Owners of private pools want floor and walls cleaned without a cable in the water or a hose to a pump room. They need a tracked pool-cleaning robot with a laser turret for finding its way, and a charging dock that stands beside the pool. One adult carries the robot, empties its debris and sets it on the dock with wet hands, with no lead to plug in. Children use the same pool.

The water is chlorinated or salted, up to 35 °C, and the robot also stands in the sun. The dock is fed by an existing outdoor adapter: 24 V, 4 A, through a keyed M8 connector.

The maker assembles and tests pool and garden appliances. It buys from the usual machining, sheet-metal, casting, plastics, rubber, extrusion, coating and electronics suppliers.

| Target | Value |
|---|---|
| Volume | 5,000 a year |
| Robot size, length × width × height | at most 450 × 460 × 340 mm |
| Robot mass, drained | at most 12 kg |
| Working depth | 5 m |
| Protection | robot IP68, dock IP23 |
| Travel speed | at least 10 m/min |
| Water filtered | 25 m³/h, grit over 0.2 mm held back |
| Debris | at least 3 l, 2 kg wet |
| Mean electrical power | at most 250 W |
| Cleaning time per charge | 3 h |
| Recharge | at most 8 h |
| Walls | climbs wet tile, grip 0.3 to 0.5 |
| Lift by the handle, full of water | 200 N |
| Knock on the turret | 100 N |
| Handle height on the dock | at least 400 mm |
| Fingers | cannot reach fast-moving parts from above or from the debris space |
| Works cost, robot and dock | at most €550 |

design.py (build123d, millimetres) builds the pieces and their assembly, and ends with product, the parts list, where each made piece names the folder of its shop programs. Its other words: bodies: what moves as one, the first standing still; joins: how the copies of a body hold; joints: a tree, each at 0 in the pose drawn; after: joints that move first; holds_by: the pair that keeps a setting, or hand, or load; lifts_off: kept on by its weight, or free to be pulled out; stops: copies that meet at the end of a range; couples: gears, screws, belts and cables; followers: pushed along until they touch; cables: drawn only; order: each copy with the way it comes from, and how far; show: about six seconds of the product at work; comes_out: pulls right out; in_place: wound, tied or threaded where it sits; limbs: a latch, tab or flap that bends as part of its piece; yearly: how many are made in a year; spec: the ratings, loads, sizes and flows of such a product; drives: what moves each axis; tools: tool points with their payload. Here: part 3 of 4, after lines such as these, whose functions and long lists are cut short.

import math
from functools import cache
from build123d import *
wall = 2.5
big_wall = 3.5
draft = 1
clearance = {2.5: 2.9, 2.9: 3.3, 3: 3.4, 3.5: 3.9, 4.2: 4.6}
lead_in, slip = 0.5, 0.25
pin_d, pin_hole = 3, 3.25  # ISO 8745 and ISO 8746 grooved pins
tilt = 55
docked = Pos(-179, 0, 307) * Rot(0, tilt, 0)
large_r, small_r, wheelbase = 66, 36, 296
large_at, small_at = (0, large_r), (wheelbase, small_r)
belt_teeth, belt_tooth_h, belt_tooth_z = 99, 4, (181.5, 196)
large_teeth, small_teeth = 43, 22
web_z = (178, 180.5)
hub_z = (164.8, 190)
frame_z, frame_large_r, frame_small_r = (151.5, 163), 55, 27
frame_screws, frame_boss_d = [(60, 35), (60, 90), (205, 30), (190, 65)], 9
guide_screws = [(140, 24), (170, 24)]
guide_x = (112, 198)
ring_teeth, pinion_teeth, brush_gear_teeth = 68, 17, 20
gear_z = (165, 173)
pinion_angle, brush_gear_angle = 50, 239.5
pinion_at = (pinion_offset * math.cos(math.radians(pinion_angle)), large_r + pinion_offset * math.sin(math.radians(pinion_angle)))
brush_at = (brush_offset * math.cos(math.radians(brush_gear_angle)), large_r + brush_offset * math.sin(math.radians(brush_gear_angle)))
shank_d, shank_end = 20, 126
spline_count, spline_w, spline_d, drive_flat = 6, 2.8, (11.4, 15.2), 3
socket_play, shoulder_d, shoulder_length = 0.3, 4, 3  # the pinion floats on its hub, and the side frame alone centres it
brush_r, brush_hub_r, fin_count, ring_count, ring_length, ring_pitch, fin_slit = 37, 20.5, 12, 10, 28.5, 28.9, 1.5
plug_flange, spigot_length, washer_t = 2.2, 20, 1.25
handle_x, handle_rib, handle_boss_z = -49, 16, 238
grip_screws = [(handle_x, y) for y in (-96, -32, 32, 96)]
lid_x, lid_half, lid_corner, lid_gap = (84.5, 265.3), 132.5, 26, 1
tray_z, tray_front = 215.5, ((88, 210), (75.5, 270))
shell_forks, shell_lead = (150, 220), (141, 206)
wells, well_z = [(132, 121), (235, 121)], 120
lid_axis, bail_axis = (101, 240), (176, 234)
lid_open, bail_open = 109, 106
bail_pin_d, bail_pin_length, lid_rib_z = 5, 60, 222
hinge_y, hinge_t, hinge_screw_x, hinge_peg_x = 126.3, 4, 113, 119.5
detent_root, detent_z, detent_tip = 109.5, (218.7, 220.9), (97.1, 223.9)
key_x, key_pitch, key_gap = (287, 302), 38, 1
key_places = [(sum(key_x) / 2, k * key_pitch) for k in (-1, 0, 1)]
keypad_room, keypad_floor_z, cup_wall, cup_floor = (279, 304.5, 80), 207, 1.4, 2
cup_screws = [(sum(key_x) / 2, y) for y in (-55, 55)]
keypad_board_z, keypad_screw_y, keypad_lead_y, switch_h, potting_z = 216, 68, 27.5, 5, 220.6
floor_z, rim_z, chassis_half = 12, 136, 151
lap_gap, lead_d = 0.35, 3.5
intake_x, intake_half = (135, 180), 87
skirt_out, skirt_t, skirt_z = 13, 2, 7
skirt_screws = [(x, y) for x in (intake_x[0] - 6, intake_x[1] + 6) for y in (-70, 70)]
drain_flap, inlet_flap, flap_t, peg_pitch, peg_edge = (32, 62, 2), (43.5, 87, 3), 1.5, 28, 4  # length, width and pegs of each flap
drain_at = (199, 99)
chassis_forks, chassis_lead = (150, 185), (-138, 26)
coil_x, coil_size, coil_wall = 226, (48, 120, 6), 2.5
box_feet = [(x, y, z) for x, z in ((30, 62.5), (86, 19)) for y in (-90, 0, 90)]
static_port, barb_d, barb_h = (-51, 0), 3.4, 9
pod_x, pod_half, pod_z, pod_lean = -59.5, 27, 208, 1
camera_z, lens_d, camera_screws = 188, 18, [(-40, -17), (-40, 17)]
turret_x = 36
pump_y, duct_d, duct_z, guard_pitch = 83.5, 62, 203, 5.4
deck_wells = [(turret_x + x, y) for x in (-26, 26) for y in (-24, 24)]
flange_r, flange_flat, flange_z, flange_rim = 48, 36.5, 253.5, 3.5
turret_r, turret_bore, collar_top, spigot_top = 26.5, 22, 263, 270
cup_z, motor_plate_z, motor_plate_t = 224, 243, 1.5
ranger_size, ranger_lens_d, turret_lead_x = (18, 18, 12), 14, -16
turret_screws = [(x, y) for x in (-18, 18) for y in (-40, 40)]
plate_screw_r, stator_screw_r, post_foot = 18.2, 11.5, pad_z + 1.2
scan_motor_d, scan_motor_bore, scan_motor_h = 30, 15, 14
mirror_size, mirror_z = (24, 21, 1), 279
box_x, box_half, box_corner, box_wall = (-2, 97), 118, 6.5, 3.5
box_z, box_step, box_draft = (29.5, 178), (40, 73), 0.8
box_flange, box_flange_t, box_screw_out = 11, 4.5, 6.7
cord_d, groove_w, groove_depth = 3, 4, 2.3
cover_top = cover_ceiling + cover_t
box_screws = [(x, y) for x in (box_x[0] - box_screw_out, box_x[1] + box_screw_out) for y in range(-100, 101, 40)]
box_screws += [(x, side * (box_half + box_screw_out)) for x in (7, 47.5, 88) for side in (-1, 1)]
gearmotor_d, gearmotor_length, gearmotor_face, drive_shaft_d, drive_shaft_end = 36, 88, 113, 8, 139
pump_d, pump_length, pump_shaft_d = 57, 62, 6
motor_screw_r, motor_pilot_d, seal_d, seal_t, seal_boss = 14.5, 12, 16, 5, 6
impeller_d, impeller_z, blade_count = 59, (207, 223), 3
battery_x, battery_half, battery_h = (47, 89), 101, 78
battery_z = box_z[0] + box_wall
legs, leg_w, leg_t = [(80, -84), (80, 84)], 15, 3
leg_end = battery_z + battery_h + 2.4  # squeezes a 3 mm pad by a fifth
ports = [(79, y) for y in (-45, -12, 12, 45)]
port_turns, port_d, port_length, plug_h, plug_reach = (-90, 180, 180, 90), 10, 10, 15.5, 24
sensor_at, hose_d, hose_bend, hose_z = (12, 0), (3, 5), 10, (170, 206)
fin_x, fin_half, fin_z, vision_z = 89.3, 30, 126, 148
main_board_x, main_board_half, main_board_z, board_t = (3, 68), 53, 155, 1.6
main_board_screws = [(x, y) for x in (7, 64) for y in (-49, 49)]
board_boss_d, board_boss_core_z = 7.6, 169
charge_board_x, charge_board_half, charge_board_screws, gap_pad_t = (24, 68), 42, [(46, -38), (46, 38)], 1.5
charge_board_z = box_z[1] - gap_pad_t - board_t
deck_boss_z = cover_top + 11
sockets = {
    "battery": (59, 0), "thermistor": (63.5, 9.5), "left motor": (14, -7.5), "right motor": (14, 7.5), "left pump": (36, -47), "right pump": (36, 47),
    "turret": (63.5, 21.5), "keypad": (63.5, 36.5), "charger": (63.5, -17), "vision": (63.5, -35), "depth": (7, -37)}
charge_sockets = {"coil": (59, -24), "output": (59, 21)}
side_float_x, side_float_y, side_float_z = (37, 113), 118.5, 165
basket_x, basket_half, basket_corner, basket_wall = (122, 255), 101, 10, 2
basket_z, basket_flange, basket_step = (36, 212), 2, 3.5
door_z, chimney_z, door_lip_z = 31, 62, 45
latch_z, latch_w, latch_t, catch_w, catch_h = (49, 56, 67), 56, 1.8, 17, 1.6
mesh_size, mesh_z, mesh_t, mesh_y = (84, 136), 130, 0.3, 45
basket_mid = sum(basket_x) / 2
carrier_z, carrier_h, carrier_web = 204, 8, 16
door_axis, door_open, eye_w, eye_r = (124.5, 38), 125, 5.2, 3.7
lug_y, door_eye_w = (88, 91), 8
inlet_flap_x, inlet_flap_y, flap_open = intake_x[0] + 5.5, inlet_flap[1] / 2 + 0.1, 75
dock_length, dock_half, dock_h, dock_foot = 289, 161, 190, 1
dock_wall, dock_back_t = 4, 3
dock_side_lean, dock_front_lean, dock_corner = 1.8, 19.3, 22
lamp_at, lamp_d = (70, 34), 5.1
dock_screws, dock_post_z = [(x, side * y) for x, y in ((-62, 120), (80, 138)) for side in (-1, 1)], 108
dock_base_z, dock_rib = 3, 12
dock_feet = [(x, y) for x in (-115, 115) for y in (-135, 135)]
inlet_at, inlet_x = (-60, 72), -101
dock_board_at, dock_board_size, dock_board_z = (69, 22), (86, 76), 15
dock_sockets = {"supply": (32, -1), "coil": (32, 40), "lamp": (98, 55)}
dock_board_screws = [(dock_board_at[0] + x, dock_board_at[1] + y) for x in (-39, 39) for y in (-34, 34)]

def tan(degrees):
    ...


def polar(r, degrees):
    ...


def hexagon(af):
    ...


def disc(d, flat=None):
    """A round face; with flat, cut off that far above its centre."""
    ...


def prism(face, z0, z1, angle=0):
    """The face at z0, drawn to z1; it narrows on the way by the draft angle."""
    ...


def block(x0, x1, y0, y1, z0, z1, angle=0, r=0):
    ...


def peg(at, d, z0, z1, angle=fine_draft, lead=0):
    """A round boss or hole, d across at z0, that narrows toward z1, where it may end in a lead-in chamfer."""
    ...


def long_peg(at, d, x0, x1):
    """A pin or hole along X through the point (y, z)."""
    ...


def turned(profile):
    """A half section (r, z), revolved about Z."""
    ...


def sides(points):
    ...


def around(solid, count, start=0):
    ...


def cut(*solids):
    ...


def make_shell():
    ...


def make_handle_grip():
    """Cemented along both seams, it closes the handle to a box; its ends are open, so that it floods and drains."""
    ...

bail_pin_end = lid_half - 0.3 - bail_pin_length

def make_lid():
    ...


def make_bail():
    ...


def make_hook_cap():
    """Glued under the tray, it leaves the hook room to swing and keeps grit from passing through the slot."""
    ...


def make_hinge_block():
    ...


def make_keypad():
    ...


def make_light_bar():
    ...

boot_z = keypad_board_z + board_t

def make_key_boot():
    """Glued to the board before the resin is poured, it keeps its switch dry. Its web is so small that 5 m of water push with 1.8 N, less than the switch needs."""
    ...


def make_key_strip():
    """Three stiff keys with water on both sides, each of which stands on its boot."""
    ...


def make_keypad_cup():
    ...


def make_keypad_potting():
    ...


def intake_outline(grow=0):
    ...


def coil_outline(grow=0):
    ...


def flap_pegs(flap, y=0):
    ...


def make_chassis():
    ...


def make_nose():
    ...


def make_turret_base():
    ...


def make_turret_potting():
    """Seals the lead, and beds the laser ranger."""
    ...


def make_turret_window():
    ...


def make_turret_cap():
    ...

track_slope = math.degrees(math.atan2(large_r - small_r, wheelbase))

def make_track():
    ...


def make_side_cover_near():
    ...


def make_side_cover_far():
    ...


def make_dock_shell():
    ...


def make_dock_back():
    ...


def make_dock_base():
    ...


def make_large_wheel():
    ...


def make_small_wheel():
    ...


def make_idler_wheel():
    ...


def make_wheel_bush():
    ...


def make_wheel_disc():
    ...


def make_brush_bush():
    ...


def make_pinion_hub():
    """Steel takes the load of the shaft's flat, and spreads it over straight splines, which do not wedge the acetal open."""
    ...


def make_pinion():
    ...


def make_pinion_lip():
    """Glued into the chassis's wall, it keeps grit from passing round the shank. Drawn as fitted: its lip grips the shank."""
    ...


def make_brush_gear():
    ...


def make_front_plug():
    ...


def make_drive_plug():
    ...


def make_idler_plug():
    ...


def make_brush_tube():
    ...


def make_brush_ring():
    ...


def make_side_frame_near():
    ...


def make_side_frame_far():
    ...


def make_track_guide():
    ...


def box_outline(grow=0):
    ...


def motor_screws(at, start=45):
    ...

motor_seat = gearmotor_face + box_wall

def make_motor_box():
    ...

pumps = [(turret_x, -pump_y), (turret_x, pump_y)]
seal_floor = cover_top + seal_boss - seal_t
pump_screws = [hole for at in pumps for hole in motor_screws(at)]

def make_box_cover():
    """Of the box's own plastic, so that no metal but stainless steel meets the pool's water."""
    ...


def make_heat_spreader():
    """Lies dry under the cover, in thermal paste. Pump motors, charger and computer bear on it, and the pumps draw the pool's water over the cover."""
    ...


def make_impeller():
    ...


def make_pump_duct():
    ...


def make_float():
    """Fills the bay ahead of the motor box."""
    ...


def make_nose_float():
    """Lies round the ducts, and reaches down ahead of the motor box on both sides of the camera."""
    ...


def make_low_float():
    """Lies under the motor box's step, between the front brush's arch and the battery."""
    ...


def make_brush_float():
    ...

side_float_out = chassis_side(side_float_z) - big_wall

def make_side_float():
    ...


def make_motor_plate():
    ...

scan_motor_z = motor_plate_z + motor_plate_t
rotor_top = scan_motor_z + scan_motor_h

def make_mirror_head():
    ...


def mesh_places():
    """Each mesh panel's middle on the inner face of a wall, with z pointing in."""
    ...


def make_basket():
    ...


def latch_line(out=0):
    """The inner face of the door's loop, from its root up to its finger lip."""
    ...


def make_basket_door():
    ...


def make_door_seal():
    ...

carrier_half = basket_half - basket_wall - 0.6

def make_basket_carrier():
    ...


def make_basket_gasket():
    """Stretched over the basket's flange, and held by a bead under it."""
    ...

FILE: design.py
def rubber_flap(size, pad=0):
    """pad: a thicker middle, which keeps a flap from being pressed through a wide mouth."""
    length, width, _ = size
    with BuildPart() as flap:
        add(block(-peg_edge, length - peg_edge, -width / 2, width / 2, -flap_t, 0, r=1.5))
        plug = turned([(0, -1), (1.5, -1), (1.5, big_wall), (2.1, big_wall), (2.1, big_wall + 0.6), (0.9, big_wall + 3), (0, big_wall + 3)])
        add([Pos(0, y) * plug for y in flap_pegs(size)])
        if pad:
            add(block(peg_edge + 3, length - peg_edge - 0.5, 0.5 - width / 2, width / 2 - 0.5, -flap_t, -flap_t - pad, 10, 1.5))
    return flap.part


def make_drain_flap():
    return rubber_flap(drain_flap)


def make_inlet_flap():
    return rubber_flap(inlet_flap, 2)


def make_skirt():
    with BuildPart() as skirt:
        add(prism(intake_outline(skirt_out), floor_z, skirt_z, draft))
        cut(prism(intake_outline(skirt_out - 2.2), floor_z - skirt_t, skirt_z - 1, -draft), prism(intake_outline(1), skirt_z, floor_z + 1))
        cut(block(intake_x[0] - 5, intake_x[1] + 5, -120, 120, skirt_z - 1, floor_z - skirt_t), *[block(100, 200, y - 0.75, y + 0.75, skirt_z - 1, floor_z - skirt_t - 1) for y in range(-80, 81, 20)])
        cut(*[peg(at, clearance[2.9], skirt_z, floor_z + 1, 0) for at in skirt_screws])
    return skirt.part


# ---------------------------------------------------------------- bare boards


def bare_board(x0, x1, y0, y1, holes):
    with BuildPart() as board:
        add(block(x0, x1, y0, y1, 0, board_t))
        cut(*[peg(at, 3.2, -1, 3, 0) for at in holes])
    return board.part


main_board_edges = (*main_board_x, -main_board_half, main_board_half)
charge_board_edges = (*charge_board_x, -charge_board_half, charge_board_half)
keypad_board_edges = (keypad_room[0] + 1.2, keypad_room[1] - 1.2, -76, 76)
keypad_board_screws = sides([(sum(key_x) / 2, keypad_screw_y)])
dock_board_edges = tuple(at + side * size / 2 for at, size in zip(dock_board_at, dock_board_size) for side in (-1, 1))


def make_main_board():
    return bare_board(*main_board_edges, main_board_screws)


def make_charge_board():
    return bare_board(*charge_board_edges, charge_board_screws)


def make_keypad_board():
    return bare_board(*keypad_board_edges, keypad_board_screws)


def make_dock_board():
    return bare_board(*dock_board_edges, dock_board_screws)


# ---------------------------------------------------------------- bought parts


def pan_screw(d, length, head_d, head_h, point):
    with BuildPart() as screw:
        add(turned([(0, -length), (d * (0.1 if point > 1 else 0.38), -length), (d / 2, point - length), (d / 2, 0), (head_d / 2, 0), (head_d / 2, head_h / 2), (head_d / 3.1, head_h), (0, head_h)]))
        cut(*around(block(-d / 2, d / 2, -d / 9, d / 9, head_h + 0.1, head_h * 0.4), 4)[:2])
    return screw.part


def tapping_screw(d, length):
    return pan_screw(d, length, {2.9: 5.5, 3.5: 6.6, 4.2: 8}[d], 0.83 * d, 0.8 * d)


def machine_screw(d, length):
    return pan_screw(d, length, {2.5: 5, 3: 5.6}[d], {2.5: 2.1, 3: 2.4}[d], 0.12 * d)


def make_shoulder_screw():
    with BuildPart() as screw:
        add(turned([(0, -7), (1.2, -7), (1.5, -6.7), (1.5, 0), (shoulder_d / 2, 0), (shoulder_d / 2, shoulder_length), (3.5, shoulder_length), (3.5, shoulder_length + 3), (0, shoulder_length + 3)]))
        cut(prism(hexagon(2), shoulder_length + 1, shoulder_length + 4))
    return screw.part


def ring(bore, outside, height):
    with BuildPart() as part:
        add(turned([(bore / 2, 0), (outside / 2, 0), (outside / 2, height), (bore / 2, height)]))
    return part.part


def grooved_pin(length, head=False, d=pin_d):
    # Its three grooves, whose ridges stand out 0.1, are left out
    with BuildPart() as pin:
        add(peg((0, 0), d, 0, length, 0))
        chamfer(pin.edges().filter_by(GeomType.CIRCLE).sort_by(Axis.Z)[: 1 if head else 2], 0.3)
        if head:
            add(turned([(0, length), (2.6, length), (2.6, length + 1.9, 1.8), (0, length + 1.9)]))
    return pin.part


def rubber_foot(d):
    with BuildPart() as foot:
        add(turned([(0, 0), (d / 2, 0), (0.42 * d, -3), (0, -3)]))
    return foot.part


def shaft_seal(bore):
    # Drawn as fitted: its ribbed rubber case is 0.3 over the bore, and its lips grip the shaft
    with BuildPart() as seal:
        add(turned([(bore / 2, 0), (seal_d / 2, 0), (seal_d / 2, seal_t), (seal_d / 2 - 1.2, seal_t), (seal_d / 2 - 1.2, 1.5), (bore / 2 + 1.2, 1.5), (bore / 2 + 1.2, seal_t - 1), (bore / 2, seal_t - 1)]))
    return seal.part


def motor_case(d, length, shaft_d, band):
    with BuildPart() as case:
        add(turned([(0, -length), (d / 2 - 2, -length), (d / 2 - 0.6, 2 - length), (d / 2 - 0.6, -band), (d / 2, -band), (d / 2, 0), (motor_pilot_d / 2, 0), (motor_pilot_d / 2, 2), (shaft_d / 2 + 0.03, 2), (shaft_d / 2 + 0.03, -24), (0, -24)]))
        cut(*[peg(at, 3, 1, -7, 0) for at in motor_screws((0, 0))])
    return case.part


def motor_shaft(d, end, flat_length):
    with BuildPart() as shaft:
        add([peg((0, 0), d, -23.9, end - flat_length, 0), prism(disc(d, drive_flat if d == drive_shaft_d else d / 2 - 0.5), end - flat_length, end)])
        chamfer(shaft.faces().sort_by(Axis.Z)[-1].edges(), 0.3)
        cut(peg((0, 0), 3, end + 1, end - 8, 0))
    return shaft.part


def make_box_cord():
    with BuildPart() as cord:
        path = box_outline(0.5).outer_wire()
        add(Solid.sweep(Face(Wire.make_circle(cord_d / 2, Plane(path @ 0, z_dir=path % 0))), path))
    return cord.part


def o_ring(bore, cord):
    with BuildPart() as seal:
        Torus((bore + cord) / 2, cord / 2)
    return seal.part


def make_port():
    """M8 socket to IEC 61076-2-104, with its O-ring under the hexagon."""
    with BuildPart() as port:
        add([peg((0, 0), port_d, 0, -port_length, 0, lead_in), prism(hexagon(13), 0, 3)])
        cut(peg((0, 0), 8, 4, -2.5, 0))
    return port.part


def make_lead_plug():
    with BuildPart() as plug:
        add(turned([(0, -1.5), (3.6, -1.5), (4, -1.1), (4, 3), (5, 3), (5, 10), (4.5, 10), (4.5, plug_h + 4.5, 1), (0, plug_h + 4.5)]))
        add(Solid.make_cone(3.4, 2.8, plug_reach, Plane((0, 0, plug_h), z_dir=(1, 0, 0))))
    return plug.part


def make_port_nut():
    with BuildPart() as nut:
        add(prism(hexagon(16), 0, 5))
        cut(peg((0, 0), port_d, -1, 6, 0))
    return nut.part


def brick(length, width, height, r):
    with BuildPart() as unit:
        with BuildSketch():
            RectangleRounded(length, width, r)
        extrude(amount=height)
    return unit.part


def make_depth_sensor():
    """Threaded like the sockets, with its O-ring under the hexagon."""
    with BuildPart() as sensor:
        add([peg((0, 0), port_d, 0, -port_length, 0, lead_in), prism(hexagon(13), 0, 3), peg((0, 0), barb_d, 3, 3 + barb_h, 0, 0.3)])
        cut(peg((0, 0), 1.6, 4 + barb_h, 1, 0))
    return sensor.part


def make_depth_hose():
    (low, high), x0, x1, middle = hose_z, sensor_at[0], static_port[0], box_x[0] - box_flange - 8
    with BuildPart() as hose:
        with BuildLine(Plane.XZ) as path:
            FilletPolyline((x0, cover_top + 4), (x0, high), (middle, high), (middle, low), (x1, low), (x1, rim_z + 1), radius=hose_bend)
        with BuildSketch(Plane.XY.offset(cover_top + 4)), Locations((x0, 0)):
            Circle(hose_d[1] / 2)
            Circle(hose_d[0] / 2, mode=Mode.SUBTRACT)
        sweep(path=path.line)
    return hose.part


def make_gap_pad():
    # Drawn as squeezed
    with BuildPart() as pad:
        add(block(charge_board_x[0], charge_board_x[1], -charge_board_half - 2, charge_board_half + 2, 0, gap_pad_t))
        cut(*[peg(at, board_boss_d + 0.4, -1, gap_pad_t + 1, 0) for at in charge_board_screws])
    return pad.part


def make_coil():
    with BuildPart() as coil:
        add(prism(coil_outline(), 0, coil_size[2]))
    return coil.part


def make_laser_ranger():
    """The beam leaves through the middle of the receiving lens, whose barrel reaches up through the scanner's motor."""
    with BuildPart() as ranger:
        add([brick(*ranger_size, 2), peg((0, 0), ranger_lens_d, 1, rotor_top + 3 - cup_z - wall, 0, lead_in)])
    return ranger.part


def make_camera():
    with BuildPart() as camera:
        add([block(-54, -30, -12, 12, camera_z - 12, camera_z + 10, r=2), block(-44, -36, -21, 21, camera_z + 6, camera_z + 8, r=3)])
        add(long_peg((0, camera_z), lens_d, -53, pod_x + 1))
        cut(*[peg(at, clearance[2.9], camera_z, camera_z + 9, 0) for at in camera_screws])
    return camera.part


def make_scan_stator():
    with BuildPart() as stator:
        r = scan_motor_bore / 2
        add(turned([(r, 0), (scan_motor_d / 2, 0), (scan_motor_d / 2, 4), (r + 1.2, 4), (r + 1.2, scan_motor_h - 0.5), (r, scan_motor_h - 0.5)]))
        cut(*[peg((0, side * stator_screw_r), 2.5, -1, 3.6, 0) for side in (-1, 1)])
    return stator.part


def make_lamp():
    with BuildPart() as lamp:
        add([turned([(0, 0), (2.9, 0), (2.9, 1), (2.5, 1), (2.5, 8.6, 2.4), (0, 8.6)]), block(-1.5, 1.5, -0.25, 0.25, -4, 0)])
    return lamp.part


# ---------------------------------------------------------------- places

left, right = -1, 1
near = docked * Plane.XZ.location
turret = docked * Pos(turret_x, 0, 0)
large_turn = 180 - track_slope
small_turn = 180 / small_teeth - track_slope
pinion_turn = pinion_angle + (large_turn - pinion_angle) * ring_teeth / pinion_teeth
brush_turn = brush_gear_angle + (large_turn - brush_gear_angle) * ring_teeth / brush_gear_teeth
rollers = ((brush_at, brush_turn), (small_at, small_turn))
turned_over = Pos(*large_at) * Rot(0, 0, -track_slope) * Rot(180, 0, 0) * Rot(0, 0, track_slope) * Pos(0, -large_r)


def axle(at, side, z=0, turn=0):
    """On an axis across the robot, z out from the middle, pointing outward."""
    return docked * Pos(at[0], side * z, at[1]) * Rot(0, -turn, 0) * Rot(-90 * side, 0, 0)


def keyed(at, side):
    return axle(at, side, 0, 90 + 90 * side)


def upright(at, z):
    return docked * Pos(at[0], at[1], z)


def inverted(at, z):
    return upright(at, z) * Rot(180, 0, 0)


if __name__ == "__main__":
    pair = (left, right)
    track, large_wheel, pinion, wheel_bush, wheel_disc, brush_bush = make_track(), make_large_wheel(), make_pinion(), make_wheel_bush(), make_wheel_disc(), make_brush_bush()
    guide, front_plug, brush_tube, brush_ring, hinge_block = make_track_guide(), make_front_plug(), make_brush_tube(), make_brush_ring(), make_hinge_block()
    impeller, duct, side_foam, drain, inlet = make_impeller(), make_pump_duct(), make_side_float(), make_drain_flap(), make_inlet_flap()
    gearmotor, drive_shaft = motor_case(gearmotor_d, gearmotor_length, drive_shaft_d, 32), motor_shaft(drive_shaft_d, drive_shaft_end - gearmotor_face, drive_shaft_end - shank_end)
    pump, pump_shaft = motor_case(pump_d, pump_length, pump_shaft_d, 10), motor_shaft(pump_shaft_d, impeller_z[0] + 9 - box_z[1], 9)
    drive_seal, pump_seal, port, port_nut, lead_plug, coil = shaft_seal(drive_shaft_d), shaft_seal(pump_shaft_d), make_port(), make_port_nut(), make_lead_plug(), make_coil()
    small_screw, screw, long_screw, shell_screw, m3, m2_5 = tapping_screw(2.9, 9.5), tapping_screw(3.5, 9.5), tapping_screw(3.5, 13), tapping_screw(4.2, 16), machine_screw(3, 8), machine_screw(2.5, 4)
    washer, hinge_pin, bail_pin, basket_pin, pad, foot = ring(4.3, 25, washer_t), grooved_pin(8), grooved_pin(bail_pin_length, d=bail_pin_d), grooved_pin(8, head=True), rubber_foot(14), rubber_foot(20)
    mesh, long_m3, foot_screw, shoulder_screw = brick(*mesh_size, mesh_t, 2), machine_screw(3, 10), tapping_screw(4.2, 13), make_shoulder_screw()
    pinion_hub, key_boot, hook_cap, pinion_lip = make_pinion_hub(), make_key_boot(), make_hook_cap(), make_pinion_lip()
    plug_ends = [(brush_at, right, gear_z[1]), (small_at, left, hub_z[1]), (small_at, right, hub_z[1])]
    at_inlet = Pos(inlet_x, *inlet_at) * Rot(0, -90, 0)
    assembly = Compound(children=[
        make_dock_shell(),  # Dock shell-1
        make_dock_back(),  # Dock back-1

        make_dock_base(),  # Dock base-1
        Pos(0, 0, dock_board_z) * make_dock_board(),  # Dock board-1
        at_inlet * port,  # Supply socket-1
        at_inlet * Pos(0, 0, -dock_back_t - 5) * port_nut,  # Supply socket nut-1
        upright((coil_x, 0), floor_z - coil_wall - coil_size[2]) * coil,  # Sending coil-1
        Pos(dock_length / 2 - lamp_at[1] * tan(dock_front_lean) - 7.8, *lamp_at) * Rot(0, 90, 0) * make_lamp(),  # Dock lamp-1
        *[Pos(*at, dock_base_z) * foot for at in dock_feet],  # Dock foot
        *[Pos(*at, dock_post_z - wall) * Rot(180, 0, 0) * long_screw for at in dock_screws],  # Dock screw
        *[Pos(*at, dock_board_z + board_t) * small_screw for at in dock_board_screws],  # Dock board screw
        docked * make_chassis(),  # Chassis-1
        docked * make_skirt(),  # Skirt-1
        *[inverted(at, floor_z - skirt_t) * small_screw for at in skirt_screws],  # Skirt screw
        *[upright(at, floor_z) * drain for at in sides([drain_at])],  # Drain flap
        upright((coil_x, 0), floor_z + coil_wall) * coil,  # Receiving coil-1
        *[docked * Pos(0, y) * side_foam for y in (-side_float_y - side_float_out, 0)],  # Side float
        docked * make_float(),  # Float-1
        docked * make_low_float(),  # Low float-1
        near * make_side_frame_near(),  # Left side frame-1
        near * make_side_frame_far(),  # Right side frame-1
        *[axle(at, side, frame_z[1]) * long_screw for side in pair for at in frame_screws],  # Frame screw
        *[keyed(at, side) * brush_bush for side in pair for at in (brush_at, small_at)],  # Brush bush
        *[axle(at, left, 0, turn) * brush_tube for at, turn in rollers],  # Brush tube
        *[axle(at, left, (k - (ring_count - 1) / 2) * ring_pitch - ring_length / 2, turn) * brush_ring for at, turn in rollers for k in range(ring_count)],  # Brush ring
        axle(brush_at, left, 0, brush_turn) * make_brush_float(),  # Brush float-1
        *[axle(brush_at, side, 0, brush_turn) * front_plug for side in pair],  # Front plug
        axle(small_at, left, 0, small_turn) * make_drive_plug(),  # Drive plug-1
        axle(small_at, right, 0, small_turn) * make_idler_plug(),  # Idler plug-1
        axle(brush_at, right, 0, brush_turn) * make_brush_gear(),  # Brush gear-1
        axle(small_at, left, 0, small_turn) * make_small_wheel(),  # Small wheel-1
        axle(small_at, right, 0, small_turn) * make_idler_wheel(),  # Idler wheel-1
        *[axle(at, side, z) * washer for at, side, z in plug_ends],  # Plug washer
        *[axle(at, side, z + washer_t) * screw for at, side, z in plug_ends],  # Plug screw
        *[keyed(large_at, side) * wheel_bush for side in pair],  # Wheel bush
        *[axle(large_at, side, 0, large_turn) * large_wheel for side in pair],  # Large wheel
        *[keyed(large_at, side) * wheel_disc for side in pair],  # Wheel disc
        *[axle(large_at, side, hub_z[1] + wall) * long_screw for side in pair],  # Wheel screw
        *[axle(pinion_at, side, 0, pinion_turn) * pinion_hub for side in pair],  # Pinion hub
        *[axle(pinion_at, side, 0, pinion_turn) * pinion for side in pair],  # Pinion
        *[axle(pinion_at, side, drive_shaft_end) * shoulder_screw for side in pair],  # Pinion screw
        *[axle(pinion_at, side) * pinion_lip for side in pair],  # Pinion lip
        *[near * place * guide for place in (Pos(), Pos(sum(guide_x), 0) * Rot(0, 180, 0))],  # Track guide
        *[axle(at, side, belt_tooth_z[0] + wall) * screw for side in pair for at in guide_screws],  # Guide screw
        *[near * place * track for place in (Pos(), turned_over)],  # Track
        near * make_side_cover_near(),  # Left side cover-1
        near * make_side_cover_far(),  # Right side cover-1
        docked * make_motor_box(),  # Motor box-1
        *[inverted((x, y), z - wall) * foot_screw for x, y, z in box_feet],  # Box foot screw
        *[axle(pinion_at, side, gearmotor_face) * gearmotor for side in pair],  # Gearmotor
        *[axle(pinion_at, side, gearmotor_face, pinion_turn) * drive_shaft for side in pair],  # Gearmotor shaft
        *[axle(pinion_at, side, motor_seat + seal_boss - seal_t) * drive_seal for side in pair],  # Drive seal
        *[axle(at, side, motor_seat - 0.2) * m3 for side in pair for at in motor_screws(pinion_at)],  # Gearmotor screw
        upright((sum(battery_x) / 2, 0), battery_z) * brick(battery_x[1] - battery_x[0], 2 * battery_half, battery_h, 4),  # Battery-1
        upright((fin_x, 0), vision_z) * Rot(0, -90, 0) * brick(40, 55, 7, 2),  # Vision computer-1
        upright((0, 0), box_z[1] - groove_depth + cord_d / 2) * make_box_cord(),  # Box gasket-1
        docked * make_box_cover(),  # Box cover-1
        docked * make_heat_spreader(),  # Heat spreader-1
        *[upright(at, cover_top) * long_screw for at in box_screws],  # Box screw
        *[upright(at, leg_end) * pad for at in legs],  # Battery pad
        *[upright(at, box_z[1]) * pump for at in pumps],  # Pump motor
        *[upright(at, box_z[1]) * pump_shaft for at in pumps],  # Pump shaft
        *[upright(at, seal_floor) * pump_seal for at in pumps],  # Pump seal
        *[upright(at, cover_top) * long_m3 for at in pump_screws],  # Pump screw
        *[upright(at, 0) * impeller for at in pumps],  # Impeller
        *[upright(at, impeller_z[0] + 9 + wall) * m3 for at in pumps],  # Impeller screw
        *[upright(at, cover_top) * port for at in ports],  # Socket
        *[upright(at, box_z[1] - 5) * Rot(0, 0, 30) * port_nut for at in ports],  # Socket nut
        *[upright(at, cover_top) * Rot(0, 0, turn) * lead_plug for at, turn in zip(ports, port_turns)],  # Lead plug
        upright(sensor_at, cover_top) * make_depth_sensor(),  # Depth sensor-1
        upright(sensor_at, box_z[1] - 5) * Rot(0, 0, 30) * port_nut,  # Sensor nut-1
        docked * make_depth_hose(),  # Depth hose-1
        upright((0, 0), charge_board_z + board_t) * make_gap_pad(),  # Gap pad-1
        inverted((0, 0), charge_board_z + board_t) * make_charge_board(),  # Charge board-1
        *[inverted(at, charge_board_z) * small_screw for at in charge_board_screws],  # Charge board screw
        inverted((0, 0), main_board_z + board_t) * make_main_board(),  # Main board-1
        *[inverted(at, main_board_z) * small_screw for at in main_board_screws],  # Main board screw
        docked * make_nose(),  # Nose-1
        *[upright(at, deck_boss_z + wall) * long_screw for at in deck_wells],  # Nose screw
        *[turret * Rot(0, 0, turn) * duct for turn in (180, 0)],  # Pump duct
        docked * make_nose_float(),  # Nose float-1
        docked * make_camera(),  # Camera-1
        *[inverted(at, camera_z + 6) * small_screw for at in camera_screws],  # Camera screw
        turret * make_turret_base(),  # Turret base-1
        *[turret * Pos(*at, flange_z - 1.7) * small_screw for at in turret_screws],  # Turret screw
        turret * Pos(0, 0, cup_z + wall) * make_laser_ranger(),  # Laser ranger-1
        turret * make_turret_potting(),  # Turret potting-1
        turret * Pos(0, 0, motor_plate_z) * make_motor_plate(),  # Motor plate-1
        *[turret * Pos(0, side * plate_screw_r, scan_motor_z) * small_screw for side in pair],  # Motor plate screw
        turret * Pos(0, 0, scan_motor_z) * make_scan_stator(),  # Scanner stator-1
        *[turret * Pos(0, side * stator_screw_r, motor_plate_z) * Rot(180, 0, 0) * m2_5 for side in pair],  # Stator screw
        turret * Pos(0, 0, scan_motor_z + 4.3) * ring(scan_motor_bore + 2.46, scan_motor_d, scan_motor_h - 4.3),  # Scanner rotor-1
        turret * make_mirror_head(),  # Mirror head-1
        turret * Pos(0, 0, mirror_z) * Rot(0, -45, 0) * brick(*mirror_size, 0.5),  # Mirror-1
        turret * Pos(0, 0, collar_top + 3.5) * o_ring(46, 2),  # Turret seal-1
        turret * make_turret_window(),  # Turret window-1
        turret * make_turret_cap(),  # Turret cap-1
        docked * make_basket(),  # Basket-1
        *[docked * place * mesh for place in mesh_places()],  # Mesh panel
        upright((0, 0), basket_z[1]) * make_basket_gasket(),  # Basket gasket-1
        docked * make_basket_door(),  # Basket door-1
        upright((0, 0), door_z + wall) * make_door_seal(),  # Door seal-1
        *[inverted((inlet_flap_x, side * inlet_flap_y), chimney_z) * inlet for side in pair],  # Inlet flap
        *[axle(door_axis, side, lug_y[1] + 0.2 - 8) * basket_pin for side in pair],  # Door pin
        docked * make_basket_carrier(),  # Basket carrier-1
        *[axle((basket_mid, carrier_z), side, carrier_half - 5) * basket_pin for side in pair],  # Carrier pin
        docked * make_shell(),  # Shell-1
        *[upright((0, side * (lid_half - 1.5)), 0) * hook_cap for side in pair],  # Hook cap
        *[inverted(at, well_z - wall) * shell_screw for at in sides(wells)],  # Shell screw
        docked * make_handle_grip(),  # Handle grip-1
        *[inverted(at, handle_boss_z - wall) * small_screw for at in grip_screws],  # Grip screw
        docked * make_keypad_cup(),  # Keypad cup-1
        *[inverted(at, keypad_floor_z - 2 * cup_floor) * small_screw for at in cup_screws],  # Keypad cup screw
        upright((0, 0), keypad_board_z) * make_keypad_board(),  # Keypad board-1
        *[upright(at, keypad_board_z + board_t) * small_screw for at in keypad_board_screws],  # Keypad screw
        *[upright(at, boot_z) * key_boot for at in key_places],  # Key boot
        docked * make_keypad_potting(),  # Keypad potting-1
        docked * make_keypad(),  # Keypad-1
        docked * make_light_bar(),  # Light bar-1
        docked * make_key_strip(),  # Key strip-1
        docked * make_lid(),  # Lid-1
        *[upright((0, side * hinge_y), 0) * hinge_block for side in pair],  # Hinge block
        *[inverted((hinge_screw_x, side * hinge_y), tray_z - wall) * small_screw for side in pair],  # Hinge screw
        *[axle(lid_axis, side, lid_half - 8.3) * hinge_pin for side in pair],  # Hinge pin
        docked * make_bail(),  # Bail-1
        *[axle(bail_axis, side, bail_pin_end) * bail_pin for side in pair],  # Bail pin
    ])


# ---------------------------------------------------------------- product


def spot(x, y, z):
    return [round(v, 3) for v in (docked * Pos(x, y, z)).position]


def way(x, y, z):
    return [round(v, 5) for v in Vector(x, y, z).normalized().rotate(Axis.Y, tilt)]


def copies(name, first, last=None):
    return [f"{name}-{k}" for k in (range(first, last + 1) if last else range(1, first + 1))]


def made(folder, material, finish, **more):
    return {"folder": folder, "material": material, "finish": finish, **more}


def bought(name, material, finish, grams, **more):
    return {"bought": name, "material": material, "finish": finish, "grams": grams, **more}


def stainless(name):
    return {"bought": name, "material": "stainless steel 316", "finish": "stainless steel"}


def tapped(d, pitch, holes, z0, z1):
    return [{"male": False, "d": d, "pitch": pitch, "from": [x, y, z0], "to": [x, y, z1]} for x, y in holes]


def male(d, pitch, z0, z1):
    return [{"male": True, "d": d, "pitch": pitch, "from": [0, 0, z0], "to": [0, 0, z1]}]


def locking(name, d, pitch, length):
    return bought(f"{name}, A4, with locking patch", "stainless steel 316", "stainless steel", round(0.011 * d * d * length, 1), threads=male(d, pitch, 0, -length))


def put(names, direction, travel, **more):
    return {"put": [names] if isinstance(names, str) else names, "from": direction, "travel": travel, **more}


def lead(d, *points, body="robot"):
    """A cable through points, each with its direction."""
    place, turn = (spot, way) if body == "robot" else (lambda *p: list(p), lambda *p: list(Vector(*p).normalized()))
    return {"d": d, "finish": "black rubber", "through": [[body, place(*point), turn(*direction)] for point, direction in points]}


def hinge(name, at, axis, moves=None, on="robot", **more):
    return {"name": name, "type": "hinge", "on": on, "moves": moves or name, "at": spot(*at), "axis": axis, **more}


grey, dark, black, white = "#8a95a3 paint", "#38383c plastic", "#1e1e21 plastic", "#f0f0ec plastic"
up, down, fore, aft = way(0, 0, 1), way(0, 0, -1), way(-1, 0, 0), way(1, 0, 0)
to_left, to_right, above, below = [0, -1, 0], [0, 1, 0], [0, 0, 1], [0, 0, -1]
both_sides = (("left", left, 1, to_left), ("right", right, 2, to_right))
gearmotor_name = "geared DC motor 36 mm, 24 V 15 W, 43:1, 138 rpm, 0.75 N m, with Hall encoder"
pump_name = "brushless motor 57 mm, 24 V 84 W, 3500 rpm, 0.23 N m, with built-in driver"
scanner_name = "hollow-shaft brushless motor 30 mm with 15 mm bore, 5 V 1 W, with driver and optical index"
m3_locking = locking("pan head screw ISO 7045 M3x8", 3, 0.5, 8)
headed_pin = bought("round-head grooved pin ISO 8746 3 x 8, A4", "stainless steel 316", "stainless steel", 0.7)
drive_reach, pump_reach = drive_shaft_end - gearmotor_face, impeller_z[0] + 9 - box_z[1]
board_face, port_end = main_board_z, cover_top - port_length
UP, DOWN = (0, 0, 1), (0, 0, -1)


def to_port(number, socket):
    """From a socket under the main board, round and up to one of the cover's sockets."""
    (x, y), (px, py) = sockets[socket], ports[number]
    return [((x, y, board_face), DOWN), ((x, y, 150), DOWN), (((x + px) / 2, (y + py) / 2, 150 - (px - x) / 2), (px - x, py - y, 0)), ((px, py, 150), UP), ((px, py, port_end), UP)]


def from_plug(number):
    (x, y), (u, v) = ports[number], polar(1, port_turns[number])
    return (x + u * plug_reach, y + v * plug_reach, cover_top + plug_h), (u, v, 0)


product = {
    "name": "Tracked pool-cleaning robot with laser turret, on its charging dock",
    "yearly": 5000,
    "pieces": {
        "Dock shell": made("dock_shell", "ABS", grey),
        "Dock back": made("dock_back", "ABS", grey),
        "Dock base": made("dock_base", "ABS", dark),
        "Dock board": made("dock_board", "FR4", "green"),
        "Chassis": made("chassis", "ASA", dark),
        "Nose": made("nose", "ASA", dark),
        "Shell": made("shell", "ABS", grey),
        "Handle grip": made("handle_grip", "ASA", black),
        "Lid": made("lid", "ABS", grey),
        "Bail": made("bail", "ABS", grey),
        "Hinge block": made("hinge_block", "acetal (POM)", black),
        "Hook cap": made("hook_cap", "ABS", black),
        "Keypad": made("keypad", "PC", "#2c2c30 plastic"),
        "Light bar": made("light_bar", "PC", "#10d8d0 plastic"),
        "Key strip": made("key_strip", "ASA", "#2c2c30 plastic"),
        "Key boot": made("key_boot", "TPU", "black rubber"),
        "Keypad cup": made("keypad_cup", "PC", black),
        "Keypad board": made("keypad_board", "FR4", "green"),
        "Float": made("float", "foam", "white foam"),
        "Side float": made("side_float", "foam", "white foam"),
        "Nose float": made("nose_float", "foam", "white foam"),
        "Low float": made("low_float", "foam", "white foam"),
        "Brush float": made("brush_float", "foam", "white foam"),
        "Skirt": made("skirt", "rubber EPDM", "#38383c rubber"),
        "Drain flap": made("drain_flap", "rubber EPDM", "black rubber"),
        "Inlet flap": made("inlet_flap", "rubber EPDM", "black rubber"),
        "Left side frame": made("side_frame_left", "PBT-GF30", dark),
        "Right side frame": made("side_frame_right", "PBT-GF30", dark),
        "Left side cover": made("side_cover_left", "ABS", grey),
        "Right side cover": made("side_cover_right", "ABS", grey),
        "Track": made("track", "TPU", "#3a3a3d rubber"),
        "Track guide": made("track_guide", "acetal (POM)", black),
        "Large wheel": made("large_wheel", "acetal (POM)", black),
        "Small wheel": made("small_wheel", "acetal (POM)", black),
        "Idler wheel": made("idler_wheel", "acetal (POM)", black),
        "Wheel bush": made("wheel_bush", "acetal (POM)", white),
        "Wheel disc": made("wheel_disc", "acetal (POM)", white),
        "Pinion": made("pinion", "acetal (POM)", white),
        "Pinion hub": made("pinion_hub", "stainless steel 316", "stainless steel"),
        "Pinion lip": made("pinion_lip", "rubber EPDM", "black rubber"),
        "Brush gear": made("brush_gear", "acetal (POM)", white),
        "Brush bush": made("brush_bush", "acetal (POM)", white),
        "Front plug": made("front_plug", "acetal (POM)", black),
        "Drive plug": made("drive_plug", "acetal (POM)", black),
        "Idler plug": made("idler_plug", "acetal (POM)", black),
        "Brush tube": made("brush_tube", "PVC", "grey plastic"),
        "Brush ring": made("brush_ring", "rubber EPDM", "#45454a rubber"),
        "Motor box": made("motor_box", "PBT-GF30", black),
        "Box cover": made("box_cover", "PBT-GF30", black),
        "Heat spreader": made("heat_spreader", "aluminium 1050-H14", "aluminium"),
        "Main board": made("main_board", "FR4", "green"),
        "Charge board": made("charge_board", "FR4", "green"),
        "Impeller": made("impeller", "PP-GF30", black),
        "Pump duct": made("pump_duct", "ASA", black),
        "Turret base": made("turret_base", "PC", dark),
        "Turret window": made("turret_window", "PC", "#202024 clear"),
        "Turret cap": made("turret_cap", "PC", "#58585c paint"),
        "Motor plate": made("motor_plate", "aluminium 5052-H32", "aluminium"),
        "Mirror head": made("mirror_head", "ABS", black),
        "Basket": made("basket", "PP-GF30", white),
        "Basket door": made("basket_door", "ABS", white),
        "Basket carrier": made("basket_carrier", "PP", white),
        "Basket gasket": bought("soft EPDM sponge edge profile for a 2 mm flange, 670 long, joined into a ring", "foam", "black foam", 12),
        "Door seal": bought("self-adhesive soft EPDM sponge strip 2.3 x 3.4, 610 long", "foam", "black foam", 1),
        "Mesh panel": bought("woven PP filter mesh 180 micron, cut to 84 x 136", "PP", white, 1),
        "Gearmotor": bought(gearmotor_name, "steel", "zinc steel", 450, threads=tapped(3, 0.5, motor_screws((0, 0)), 0, -7)),
        "Gearmotor shaft": bought(gearmotor_name, "stainless steel 316", "stainless steel", 20, threads=tapped(3, 0.5, [(0, 0)], drive_reach, drive_reach - 8)),
        "Pump motor": bought(pump_name, "steel", "black paint", 560, threads=tapped(3, 0.5, motor_screws((0, 0)), 0, -7)),
        "Pump shaft": bought(pump_name, "stainless steel 316", "stainless steel", 14, threads=tapped(3, 0.5, [(0, 0)], pump_reach, pump_reach - 8)),
        "Scanner stator": bought(scanner_name, "aluminium", "black paint", 22, threads=tapped(2.5, 0.45, [(0, -stator_screw_r), (0, stator_screw_r)], 0, 3.6)),
        "Scanner rotor": bought(scanner_name, "steel", "black paint", 16),
        "Laser ranger": bought("coaxial green laser ranging module with 14 mm receiving lens, 5 V 1 W, class 1, UART", "ABS", black, 14),
        "Mirror": bought("first-surface mirror 24 x 21 x 1", "glass", "chrome", 1),
        "Camera": bought("IP68 camera module with LED ring lamp, 5 V 3 W", "PC", black, 40),
        "Vision computer": bought("vision computer module with Wi-Fi and Bluetooth, 5 V 4 W, on a thermal adhesive pad", "aluminium", "aluminium", 35),
        "Depth sensor": bought("water pressure sensor 0 to 2 bar, 3.3 V, I2C, M10x0.75 with O-ring and hose barb", "stainless steel 316", "stainless steel", 10, threads=male(port_d, 0.75, 0, -port_length)),
        "Depth hose": bought("silicone hose 3 x 5, 140 long", "silicone", "clear", 2, tube=hose_d[1]),
        "Gap pad": bought("silicone thermal gap pad 3 W/mK, cut to 44 x 88", "silicone", "grey rubber", 12),
        "Battery": bought("lithium-ion battery pack 6S4P 18650, 21.6 V 11 Ah, with 25 A protection board and thermistor", "PVC", "blue plastic", 1400),
        "Receiving coil": bought("potted inductive receiver coil 48 x 120 on ferrite, 36 uH 4 A, with its 66 nF series capacitor", "copper", black, 130),
        "Sending coil": bought("inductive transmitter coil 48 x 120 on ferrite, 20 uH 6 A, with thermistor and 84 C thermal fuse", "copper", "copper", 110),
        "Supply socket": bought("DC power inlet 24 V 4 A: keyed M8 panel connector IP68 with O-ring and lead", "stainless steel 316", "stainless steel", 7, threads=male(port_d, 0.75, 0, -port_length)),
        "Dock lamp": {"bought": "LED 5", "finish": "#202024 clear"},
        "Drive seal": bought("double-lip shaft seal 8x16x5 FKM", "rubber FKM", "black rubber", 1.5),
        "Pump seal": bought("double-lip shaft seal 6x16x5 FKM", "rubber FKM", "black rubber", 1.5),
        "Box gasket": bought("silicone O-ring 205 x 3", "silicone", "red rubber", 5),
        "Turret seal": {"bought": "ORING 46x2", "material": "rubber EPDM"},
        "Keypad potting": bought("clear polyurethane potting resin", "resin", "clear", 40),
        "Turret potting": bought("clear polyurethane potting resin", "resin", "clear", 6),
        "Socket": bought("M8 panel socket IP68, 6 poles 1.5 A, with O-ring and lead", "stainless steel 316", "stainless steel", 7, threads=male(port_d, 0.75, 0, -port_length) + tapped(8, 1, [(0, 0)], 3, -2.5)),
        **{f"{name} nut": stainless("ISO4035 M10x0.75") for name in ("Socket", "Sensor", "Supply socket")},
        "Lead plug": bought("M8 right-angle plug IP68, 6 poles 1.5 A, with stainless coupling ring, moulded onto its lead", "stainless steel 316", "black rubber", 6, threads=male(8, 1, 3, -1.5)),
        "Battery pad": {"bought": "FOOT 14x3"},
        "Dock foot": {"bought": "FOOT 20x3"},
        "Plug washer": bought("wide washer 4.3 x 25 x 1.25, A4", "stainless steel 316", "stainless steel", 4.7),
        "Hinge pin": bought("grooved pin ISO 8745 3 x 8, A4", "stainless steel 316", "stainless steel", 0.4),
        "Bail pin": bought("grooved pin ISO 8745 5 x 60, A4", "stainless steel 316", "stainless steel", 9.3),
        "Door pin": headed_pin,
        "Carrier pin": headed_pin,
        "Gearmotor screw": locking("pan head sealing screw M3x8 with O-ring", 3, 0.5, 8),
        "Pump screw": locking("pan head sealing screw M3x10 with O-ring", 3, 0.5, 10),
        "Pinion screw": locking("socket shoulder screw 4 x 3, M3", 3, 0.5, 7),
        "Impeller screw": m3_locking,
        "Stator screw": locking("pan head screw ISO 7045 M2.5x4", 2.5, 0.45, 4),
        "Shell screw": stainless("TAPPING 4.2x16"),
        "Box foot screw": stainless("TAPPING 4.2x13"),
        **{f"{name} screw": stainless("TAPPING 3.5x13") for name in ("Dock", "Frame", "Wheel", "Box", "Nose")},
        **{f"{name} screw": stainless("TAPPING 3.5x9.5") for name in ("Plug", "Guide")},
        **{f"{name} screw": stainless("TAPPING 2.9x9.5") for name in ("Dock board", "Skirt", "Main board", "Charge board", "Camera", "Turret", "Motor plate", "Keypad", "Keypad cup", "Hinge", "Grip")},
    },
    "bodies": {
        "dock": ["Dock shell-1"],
        "robot": [
            *[f"{name}-1" for name in (
                "Chassis", "Skirt", "Receiving coil", "Left side frame", "Right side frame", "Left side cover", "Right side cover", "Motor box", "Battery", "Vision computer", "Box gasket", "Box cover",
                "Depth sensor", "Main board", "Nose", "Camera", "Turret base", "Laser ranger", "Motor plate", "Scanner stator", "Turret seal", "Turret window", "Turret cap", "Shell", "Keypad board",
                "Keypad", "Light bar", "Key strip", "Keypad potting", "Turret potting", "Keypad cup", "Float", "Nose float", "Sensor nut", "Depth hose", "Gap pad", "Charge board", "Heat spreader", "Low float", "Handle grip")],
            *[copy for name in (
                "Drain flap", "Wheel bush", "Wheel disc", "Wheel screw", "Track guide", "Track", "Gearmotor", "Drive seal", "Battery pad", "Pump motor", "Pump seal", "Pump duct", "Camera screw",
                "Motor plate screw", "Stator screw", "Side float", "Keypad screw", "Keypad cup screw", "Charge board screw", "Hinge block", "Hinge screw", "Hinge pin", "Hook cap", "Pinion lip") for copy in copies(name, 2)],
            *[copy for name in ("Skirt screw", "Brush bush", "Guide screw", "Socket", "Socket nut", "Lead plug", "Main board screw", "Nose screw", "Turret screw", "Shell screw", "Grip screw") for copy in copies(name, 4)],
            *copies("Key boot", 3), *copies("Frame screw", 8), *copies("Gearmotor screw", 8), *copies("Pump screw", 8), *copies("Box screw", len(box_screws)), *copies("Box foot screw", len(box_feet)),
        ],
        **{f"{name} wheel": [f"Large wheel-{k}"] for name, _, k, _ in both_sides},
        **{f"{name} pinion": [f"Pinion-{k}", f"Pinion hub-{k}", f"Pinion screw-{k}", f"Gearmotor shaft-{k}"] for name, _, k, _ in both_sides},
        **{f"{name} impeller": [f"Impeller-{k}", f"Impeller screw-{k}", f"Pump shaft-{k}"] for name, _, k, _ in both_sides},
        "front brush": ["Brush tube-1", "Brush float-1", *copies("Brush ring", ring_count), *copies("Front plug", 2), "Brush gear-1", "Plug washer-1", "Plug screw-1"],
        "rear brush": ["Brush tube-2", *copies("Brush ring", ring_count + 1, 2 * ring_count), "Drive plug-1", "Idler plug-1", "Small wheel-1", *copies("Plug washer", 2, 3), *copies("Plug screw", 2, 3)],
        "idler wheel": ["Idler wheel-1"],
        "scanner": ["Scanner rotor-1", "Mirror head-1", "Mirror-1"],
        "lid": ["Lid-1", *copies("Bail pin", 2)],
        "bail": ["Bail-1"],
        "basket": ["Basket-1", "Basket gasket-1", *copies("Mesh panel", 6)],
        "door": ["Basket door-1", "Door seal-1", *copies("Inlet flap", 2), *copies("Door pin", 2)],
        "carrier": ["Basket carrier-1", *copies("Carrier pin", 2)],
    },
    "joins": [
        ["Dock back-1", "Dock shell-1", "glue"], ["Sending coil-1", "Dock shell-1", "glue"], ["Dock lamp-1", "Dock shell-1", "glue"],
        *[[foot, "Dock base-1", "glue"] for foot in copies("Dock foot", 4)],
        ["Receiving coil-1", "Chassis-1", "glue"], ["Float-1", "Chassis-1", "glue"], ["Low float-1", "Chassis-1", "glue"], ["Nose float-1", "Nose-1", "glue"], ["Handle grip-1", "Shell-1", "glue"],
        ["Vision computer-1", "Heat spreader-1", "glue"], ["Depth hose-1", "Depth sensor-1", "press"], ["Depth hose-1", "Chassis-1", "press"],
        ["Left side cover-1", "Left side frame-1", "snap"], ["Right side cover-1", "Right side frame-1", "snap"],
        *[[f"{name}-{k}", other, how] for k in (1, 2) for name, other, how in (
            ("Drain flap", "Chassis-1", "snap"), ("Inlet flap", "Basket door-1", "snap"), ("Drive seal", "Motor box-1", "press"), ("Pump seal", "Box cover-1", "press"), ("Battery pad", "Box cover-1", "glue"),
            ("Pump duct", "Nose-1", "weld"), ("Side float", "Chassis-1", "glue"), ("Hinge pin", f"Hinge block-{k}", "press"), ("Bail pin", "Lid-1", "press"), ("Door pin", "Basket door-1", "press"),
            ("Carrier pin", "Basket carrier-1", "press"), ("Hook cap", "Shell-1", "glue"), ("Pinion lip", "Chassis-1", "glue"))],
        ["Laser ranger-1", "Turret base-1", "glue"], ["Mirror head-1", "Scanner rotor-1", "glue"], ["Mirror-1", "Mirror head-1", "glue"], ["Turret cap-1", "Turret base-1", "glue"],
        ["Turret cap-1", "Turret window-1", "glue"], ["Turret potting-1", "Turret base-1", "glue"], ["Keypad potting-1", "Keypad cup-1", "glue"],
        ["Keypad-1", "Keypad cup-1", "glue"], ["Light bar-1", "Keypad-1", "glue"], ["Key strip-1", "Keypad-1", "glue"], *[[boot, "Keypad board-1", "glue"] for boot in copies("Key boot", 3)],
        ["Basket gasket-1", "Basket-1", "snap"], ["Door seal-1", "Basket door-1", "glue"], *[[panel, "Basket-1", "weld"] for panel in copies("Mesh panel", 6)],
    ],
    "joints": [
        {"name": "undock", "type": "slide", "on": "dock", "moves": "robot", "at": spot(coil_x, 0, floor_z), "axis": above, "range": [0, 160], "comes_out": True, "lifts_off": True, "holds_by": "hand"},
        *[hinge(f"{name} wheel", (large_at[0], side * web_z[0], large_at[1]), to_left) for name, side, _, _ in both_sides],
        *[hinge(f"{name} pinion", (pinion_at[0], side * gearmotor_face, pinion_at[1]), to_left) for name, side, _, _ in both_sides],
        *[hinge(f"{name} impeller", (turret_x, side * pump_y, box_z[1]), up) for name, side, _, _ in both_sides],
        hinge("front brush", (brush_at[0], 0, brush_at[1]), to_left),
        hinge("rear brush", (small_at[0], 0, small_at[1]), to_left),
        hinge("idler wheel", (small_at[0], web_z[0], small_at[1]), to_left),
        hinge("scanner", (turret_x, 0, rotor_top), up),
        hinge("lid", (lid_axis[0], 0, lid_axis[1]), to_left, range=[0, lid_open], after={"bail": 70}, holds_by="hand"),
        hinge("bail", (bail_axis[0], 0, bail_axis[1]), to_left, on="lid", range=[0, bail_open], holds_by="hand"),  # shut, it is held past centre by the gasket's push
        {"name": "basket", "type": "slide", "on": "robot", "moves": "basket", "at": spot(basket_mid, 0, basket_z[1]), "axis": up, "range": [0, 480], "comes_out": True, "holds_by": "hand", "after": {"bail": 70, "lid": lid_open}},
        hinge("carrier", (basket_mid, 0, carrier_z), to_right, on="basket", range=[0, 180], after={"bail": 70, "lid": lid_open}, holds_by="hand"),
        hinge("door", (door_axis[0], 0, door_axis[1]), to_right, on="basket", range=[0, door_open], after={"bail": 70, "lid": lid_open, "basket": 480, "door latch": 5}, holds_by=["Basket door-1", "Basket-1"]),
    ],
    "limbs": [
        *[{"name": f"{name} inlet flap", "of": f"Inlet flap-{k}", "box": [[peg_edge, -inlet_flap[1], -flap_t - 3], [inlet_flap[0], inlet_flap[1], 1]], "at": spot(inlet_flap_x + peg_edge, 0, chimney_z + flap_t / 2), "axis": to_left, "range": [0, flap_open]}
          for name, _, k, _ in both_sides],
        {"name": "door latch", "of": "Basket door-1", "box": [[latch_line()[0][0] - 0.1, -latch_w / 2 - 1, door_z + wall + 0.5], [basket_x[1] + 5, latch_w / 2 + 1, latch_z[2] + 1]], "at": spot(latch_line(latch_t / 2)[0][0], 0, door_z + wall + 0.5), "axis": to_right, "range": [0, 5]},
        *[{"name": f"{name} lid detent", "of": f"Hinge block-{k}", "box": [[detent_tip[0] - 5, -hinge_t, tray_z + 1], [detent_root - 1, hinge_t, detent_tip[1]]], "at": spot(detent_root - 1, side * hinge_y, sum(detent_z) / 2), "axis": to_left, "range": [0, 6]}
          for name, side, k, _ in both_sides],
    ],
    "followers": [{"joint": f"{name} lid detent", "between": [f"{name} lid detent", "Lid-1"], "toward": -1} for name, _, _, _ in both_sides],
    "stops": [{"joint": "door", "at": door_open, "between": ["Basket door-1", "Basket-1"]}, {"joint": "lid", "at": lid_open, "between": ["Lid-1", "Hinge block-1"]}, {"joint": "bail", "at": bail_open, "between": ["Bail-1", "Lid-1"]}],
    "couples": [
        *[{"follows": f"{name} pinion", "drive": f"{name} wheel", "ratio": ring_teeth / pinion_teeth, "between": [f"Pinion-{k}", f"Large wheel-{k}"]} for name, _, k, _ in both_sides],
        {"follows": "front brush", "drive": "right wheel", "ratio": ring_teeth / brush_gear_teeth, "between": ["Brush gear-1", "Large wheel-2"]},
        {"follows": "rear brush", "drive": "left wheel", "between": ["Small wheel-1", "Large wheel-1"], "belt": "Track-1"},
        {"follows": "idler wheel", "drive": "right wheel", "between": ["Idler wheel-1", "Large wheel-2"], "belt": "Track-2"},
    ],
    "drives": [
        *[{"joint": f"{name} wheel", "by": [f"Gearmotor-{k}", f"Gearmotor shaft-{k}"], "rated": 2.7, "peak": 6, "speed": 186} for name, _, k, _ in both_sides],
        *[{"joint": f"{name} impeller", "by": [f"Pump motor-{k}", f"Pump shaft-{k}"], "rated": 0.2, "peak": 0.3, "speed": 21000} for name, _, k, _ in both_sides],
        {"joint": "scanner", "by": ["Scanner stator-1", "Scanner rotor-1"], "rated": 0.005, "peak": 0.015, "speed": 2160},
    ],
    "tools": [{"on": "Basket-1", "at": spot(basket_mid, 0, chimney_z + 40), "payload_kg": 2}],  # the basket half full of wet leaves and grit
    # Rails
    #   21.6 V (25.2 V full), 17 A at peak: battery, through its 25 A protection board and the main board's 20 A fuse and shunt; the controller keeps the mean under 250 W
    #   drive rail, 21.6 V, 16 A at peak: from the fused rail through two MOSFETs that the controller opens when the power key is pressed, on a stall, out of the water, or on the dock
    #   5 V, 2.5 A: step-down converter behind the main switch, which the power key or the charger closes and the controller holds; switched off, the robot draws microamperes.
    #     Vision computer, camera, turret and light bar have a load switch of their own, and the leads that lie in the water a resetting fuse
    #   3.3 V, 0.2 A: regulator on the main board, for controller, gyroscope, depth sensor and Hall encoders
    #   dock, 24 V, 4 A: no mains enters it. The outdoor adapter stands at the wall socket and is left out; its keyed plug feeds the dock board's fuse and full bridge
    #   charger, 31 V in, 2.4 A and then 25.0 V out: rectifier and converter on the charge board, which the controller enables from 17 V on while the pack's thermistor reads 0 to 45 C.
    #     The controller reads the charging current through a seven-core lead, and ends the charge under 0.5 A or after six hours
    #   trickle, 45 mA, up to 21 V: from the rectifier straight to the pack. It resets the protection of a flat pack and feeds the controller, so that the dock alone wakes a dead robot
    # Loads and inputs
    #   gearmotors, 0.7 A rated and 1.4 A peak each, with their encoders: a current-limiting H-bridge each, six-core cables to the two motor sockets
    #   pumps, 4.3 A rated and 6.4 A peak each: drive rail, speed and tacho lines, four-core cables to the two pump sockets. They stop while the robot starts up a wall, as their jets hold the nose down
    #   scanner motor, index and laser ranger: six-core lead to socket 3; keys and light bar: six-core lead to socket 4
    #   sending coil, 3.5 A at 150 kHz loaded and 2.3 A bare, with its thermistor: four-core lead; receiving coil, 2.4 A on three poles each way: socket 1 to the charge board
    #   camera and lamp: socket 2 to the vision computer; depth sensor: four-core lead; vision computer: six-core lead, which also brings it the laser's data
    #   There are no brakes and no fan: the heat spreader gives the heat through the cover to the pumped water. The four plugs are reached through the basket's well.
    # Only the leads of battery and gearmotors pass from the box to its cover; their loops let the cover stand 100 mm up while they are plugged.
    "cables": [
        *[lead(d, ((x, -y, battery_z + battery_h), UP), ((x, 22 - y, z), (0, 1, 0)), ((x, y - 25, z), (0, 1, 0)), ((x, y - 9, z + 15), UP), ((x - 6, y - 25, z + 24), (-0.4, -1, -0.3)), *tail,
               ((*sockets[name], board_face - 14), UP), ((*sockets[name], board_face), UP))
          for name, d, x, y, z, tail in (("battery", 5, 73, 72, 118, [((56, 22, 127), (-0.1, -1, -0.2))]), ("thermistor", 2, 79, 70, 116, [((68, 24, 133), (-0.3, -1, -0.2))]))],
        *[lead(3, *[((x, side * y, z), (u, side * v, w)) for (x, y, z), (u, v, w) in (
            ((14, gearmotor_face - gearmotor_length, 95), (0, -1, 0)), ((16, 12, 86), (1, -0.5, -0.5)), ((34, 10, 92), (0.6, 0, 1)), ((38, 16, 114), (0, 0.6, 1)), ((34, 38, 121), (-0.4, 1, 0)), ((21, 48, 121), (-1, 0, 0)),
            ((10, 34, 122), (0, -1, 0)), ((13, 14, 128), (0.1, -1, 0.7)), ((*sockets["right motor"], 142), UP), ((*sockets["right motor"], board_face), UP))]) for side in (left, right)],
        *[lead(4, ((turret_x, side * (pump_y - pump_d / 2 + 0.6), 128), (0, -side, 0)), ((*sockets[f"{name} pump"], 140), UP), ((*sockets[f"{name} pump"], board_face), UP)) for name, side, _, _ in both_sides],
        lead(1.5, ((*sensor_at, port_end), DOWN), ((13, -10, 163), (0.1, -1, 0)), ((15, -50, 163), (0, -1, 0)), ((15, -59, 154), DOWN), ((11, -48, 141), (-0.4, 1, 0)), ((*sockets["depth"], 147), UP), ((*sockets["depth"], board_face), UP)),
        lead(3, ((*sockets["vision"], board_face), DOWN), ((*sockets["vision"], 142), DOWN), ((75, -40, 133), (1, -0.2, 0)), ((86, -36, 135), (0.3, 1, 0.1)), ((86, -27.5, 136), (0, 1, 0))),

        lead(3, ((*charge_sockets["output"], charge_board_z), DOWN), ((67, 24, 167), (1, 0, 0)), ((74, 24, 158), DOWN), ((74, 5, 146), (0, -1, -0.3)), ((70, -12, 138), (-0.7, -1, 0)), ((*sockets["charger"], 144), UP), ((*sockets["charger"], board_face), UP)),
        lead(lead_d, ((*charge_sockets["coil"], charge_board_z), DOWN), ((70, -28, 166), (1, -0.6, -0.5)), ((77, -38, 160), (0.3, -1, 0)), ((*ports[0], 167), UP), ((*ports[0], port_end), UP)),
        *[lead(lead_d, *to_port(number, socket)) for number, socket in ((2, "turret"), (3, "keypad"))],
        lead(lead_d, ((83, ports[1][1], vision_z + 8), (-1, 0, 0.6)), ((*ports[1], port_end), UP)),
        lead(lead_d, from_plug(2), ((36, 8, 198.5), (-1, -0.35, 0.25)), ((turret_x + turret_lead_x, 0, 217), UP), ((turret_x + turret_lead_x, 0, cup_z + 9), UP), ((turret_x - 13, 0, scan_motor_z), (0.3, 0, 1))),
        *[lead(1.5, ((turret_x - 9, y, cup_z + 10), (-1, 0, 0)), ((turret_x - 14, y, cup_z + 15), UP), ((turret_x - 12, y, scan_motor_z), (0.3, 0, 1))) for y in (-4, 4)],
        lead(lead_d, from_plug(1), ((10, -11, 196), (-1, 0.05, 0)), ((-30, -8, 192), (-1, 0, 0))),
        lead(lead_d, from_plug(3), ((90, 120, 198), (0.5, 1, 0.1)), *[((x, *shell_lead), (1, 0, 0)) for x in (130, *shell_forks)], ((275, 105, 188), (0.5, -1, -0.2)), ((294, 42, 186), (0.05, -1, 0.1)),
             ((sum(key_x) / 2, keypad_lead_y, 202), UP), ((sum(key_x) / 2, keypad_lead_y, keypad_board_z), UP)),
        lead(lead_d, from_plug(0), ((98, -118, 196), (0.7, -1, -0.1)), ((118, -136, 168), DOWN), ((118, -138, 48), DOWN), *[((x, *chassis_lead), (1, 0, 0)) for x in (140, *chassis_forks)],
             ((212, -105, 27), (0.2, 1, 0)), ((222, -68, 26), (0.1, 1, -0.05)), ((coil_x, -45, floor_z + coil_wall + coil_size[2]), (0, 1, -0.6))),
        lead(4, ((inlet_x + port_length, *inlet_at), (1, 0, 0)), ((-50, -50, 45), (1, 0.4, -0.6)), ((12, -12, 33), (1, 0.6, 0)), ((*dock_sockets["supply"], 23), DOWN), ((*dock_sockets["supply"], dock_board_z + board_t), DOWN), body="dock"),
        lead(3.5, ((*dock_sockets["coil"], dock_board_z + board_t), UP), ((*dock_sockets["coil"], 22), UP), ((17, 37, 34), (-1, -0.2, 0)), ((-22, 25, 42), (-1, -0.2, 0.5)), ((-58, 15, 95), (-0.1, 0, 1)), (spot(coil_x, 15, floor_z - coil_wall - coil_size[2]), way(-0.3, 0, 1)), body="dock"),
        *[lead(1.2, ((dock_sockets["lamp"][0] + run, dock_sockets["lamp"][1], dock_board_z + board_t), UP), ((dock_sockets["lamp"][0] + run, dock_sockets["lamp"][1], 24), UP), ((106 + run, 65, lamp_at[1] + run), (1, 1, 0)),
               ((120.8, lamp_at[0], lamp_at[1] + run), (1, 0, 0)), body="dock") for run in (-1, 1)],
    ],
    "order": [
        {"group": "dock base", "steps": [
            {"put": ["Dock base-1"]}, put(copies("Dock foot", 4), below, 10), put("Dock board-1", above, 30), put(copies("Dock board screw", 4), above, 20)]},
        {"group": "dock back", "steps": [{"put": ["Dock back-1"]}, put("Supply socket-1", [-1, 0, 0], 20), put("Supply socket nut-1", [1, 0, 0], 15)]},
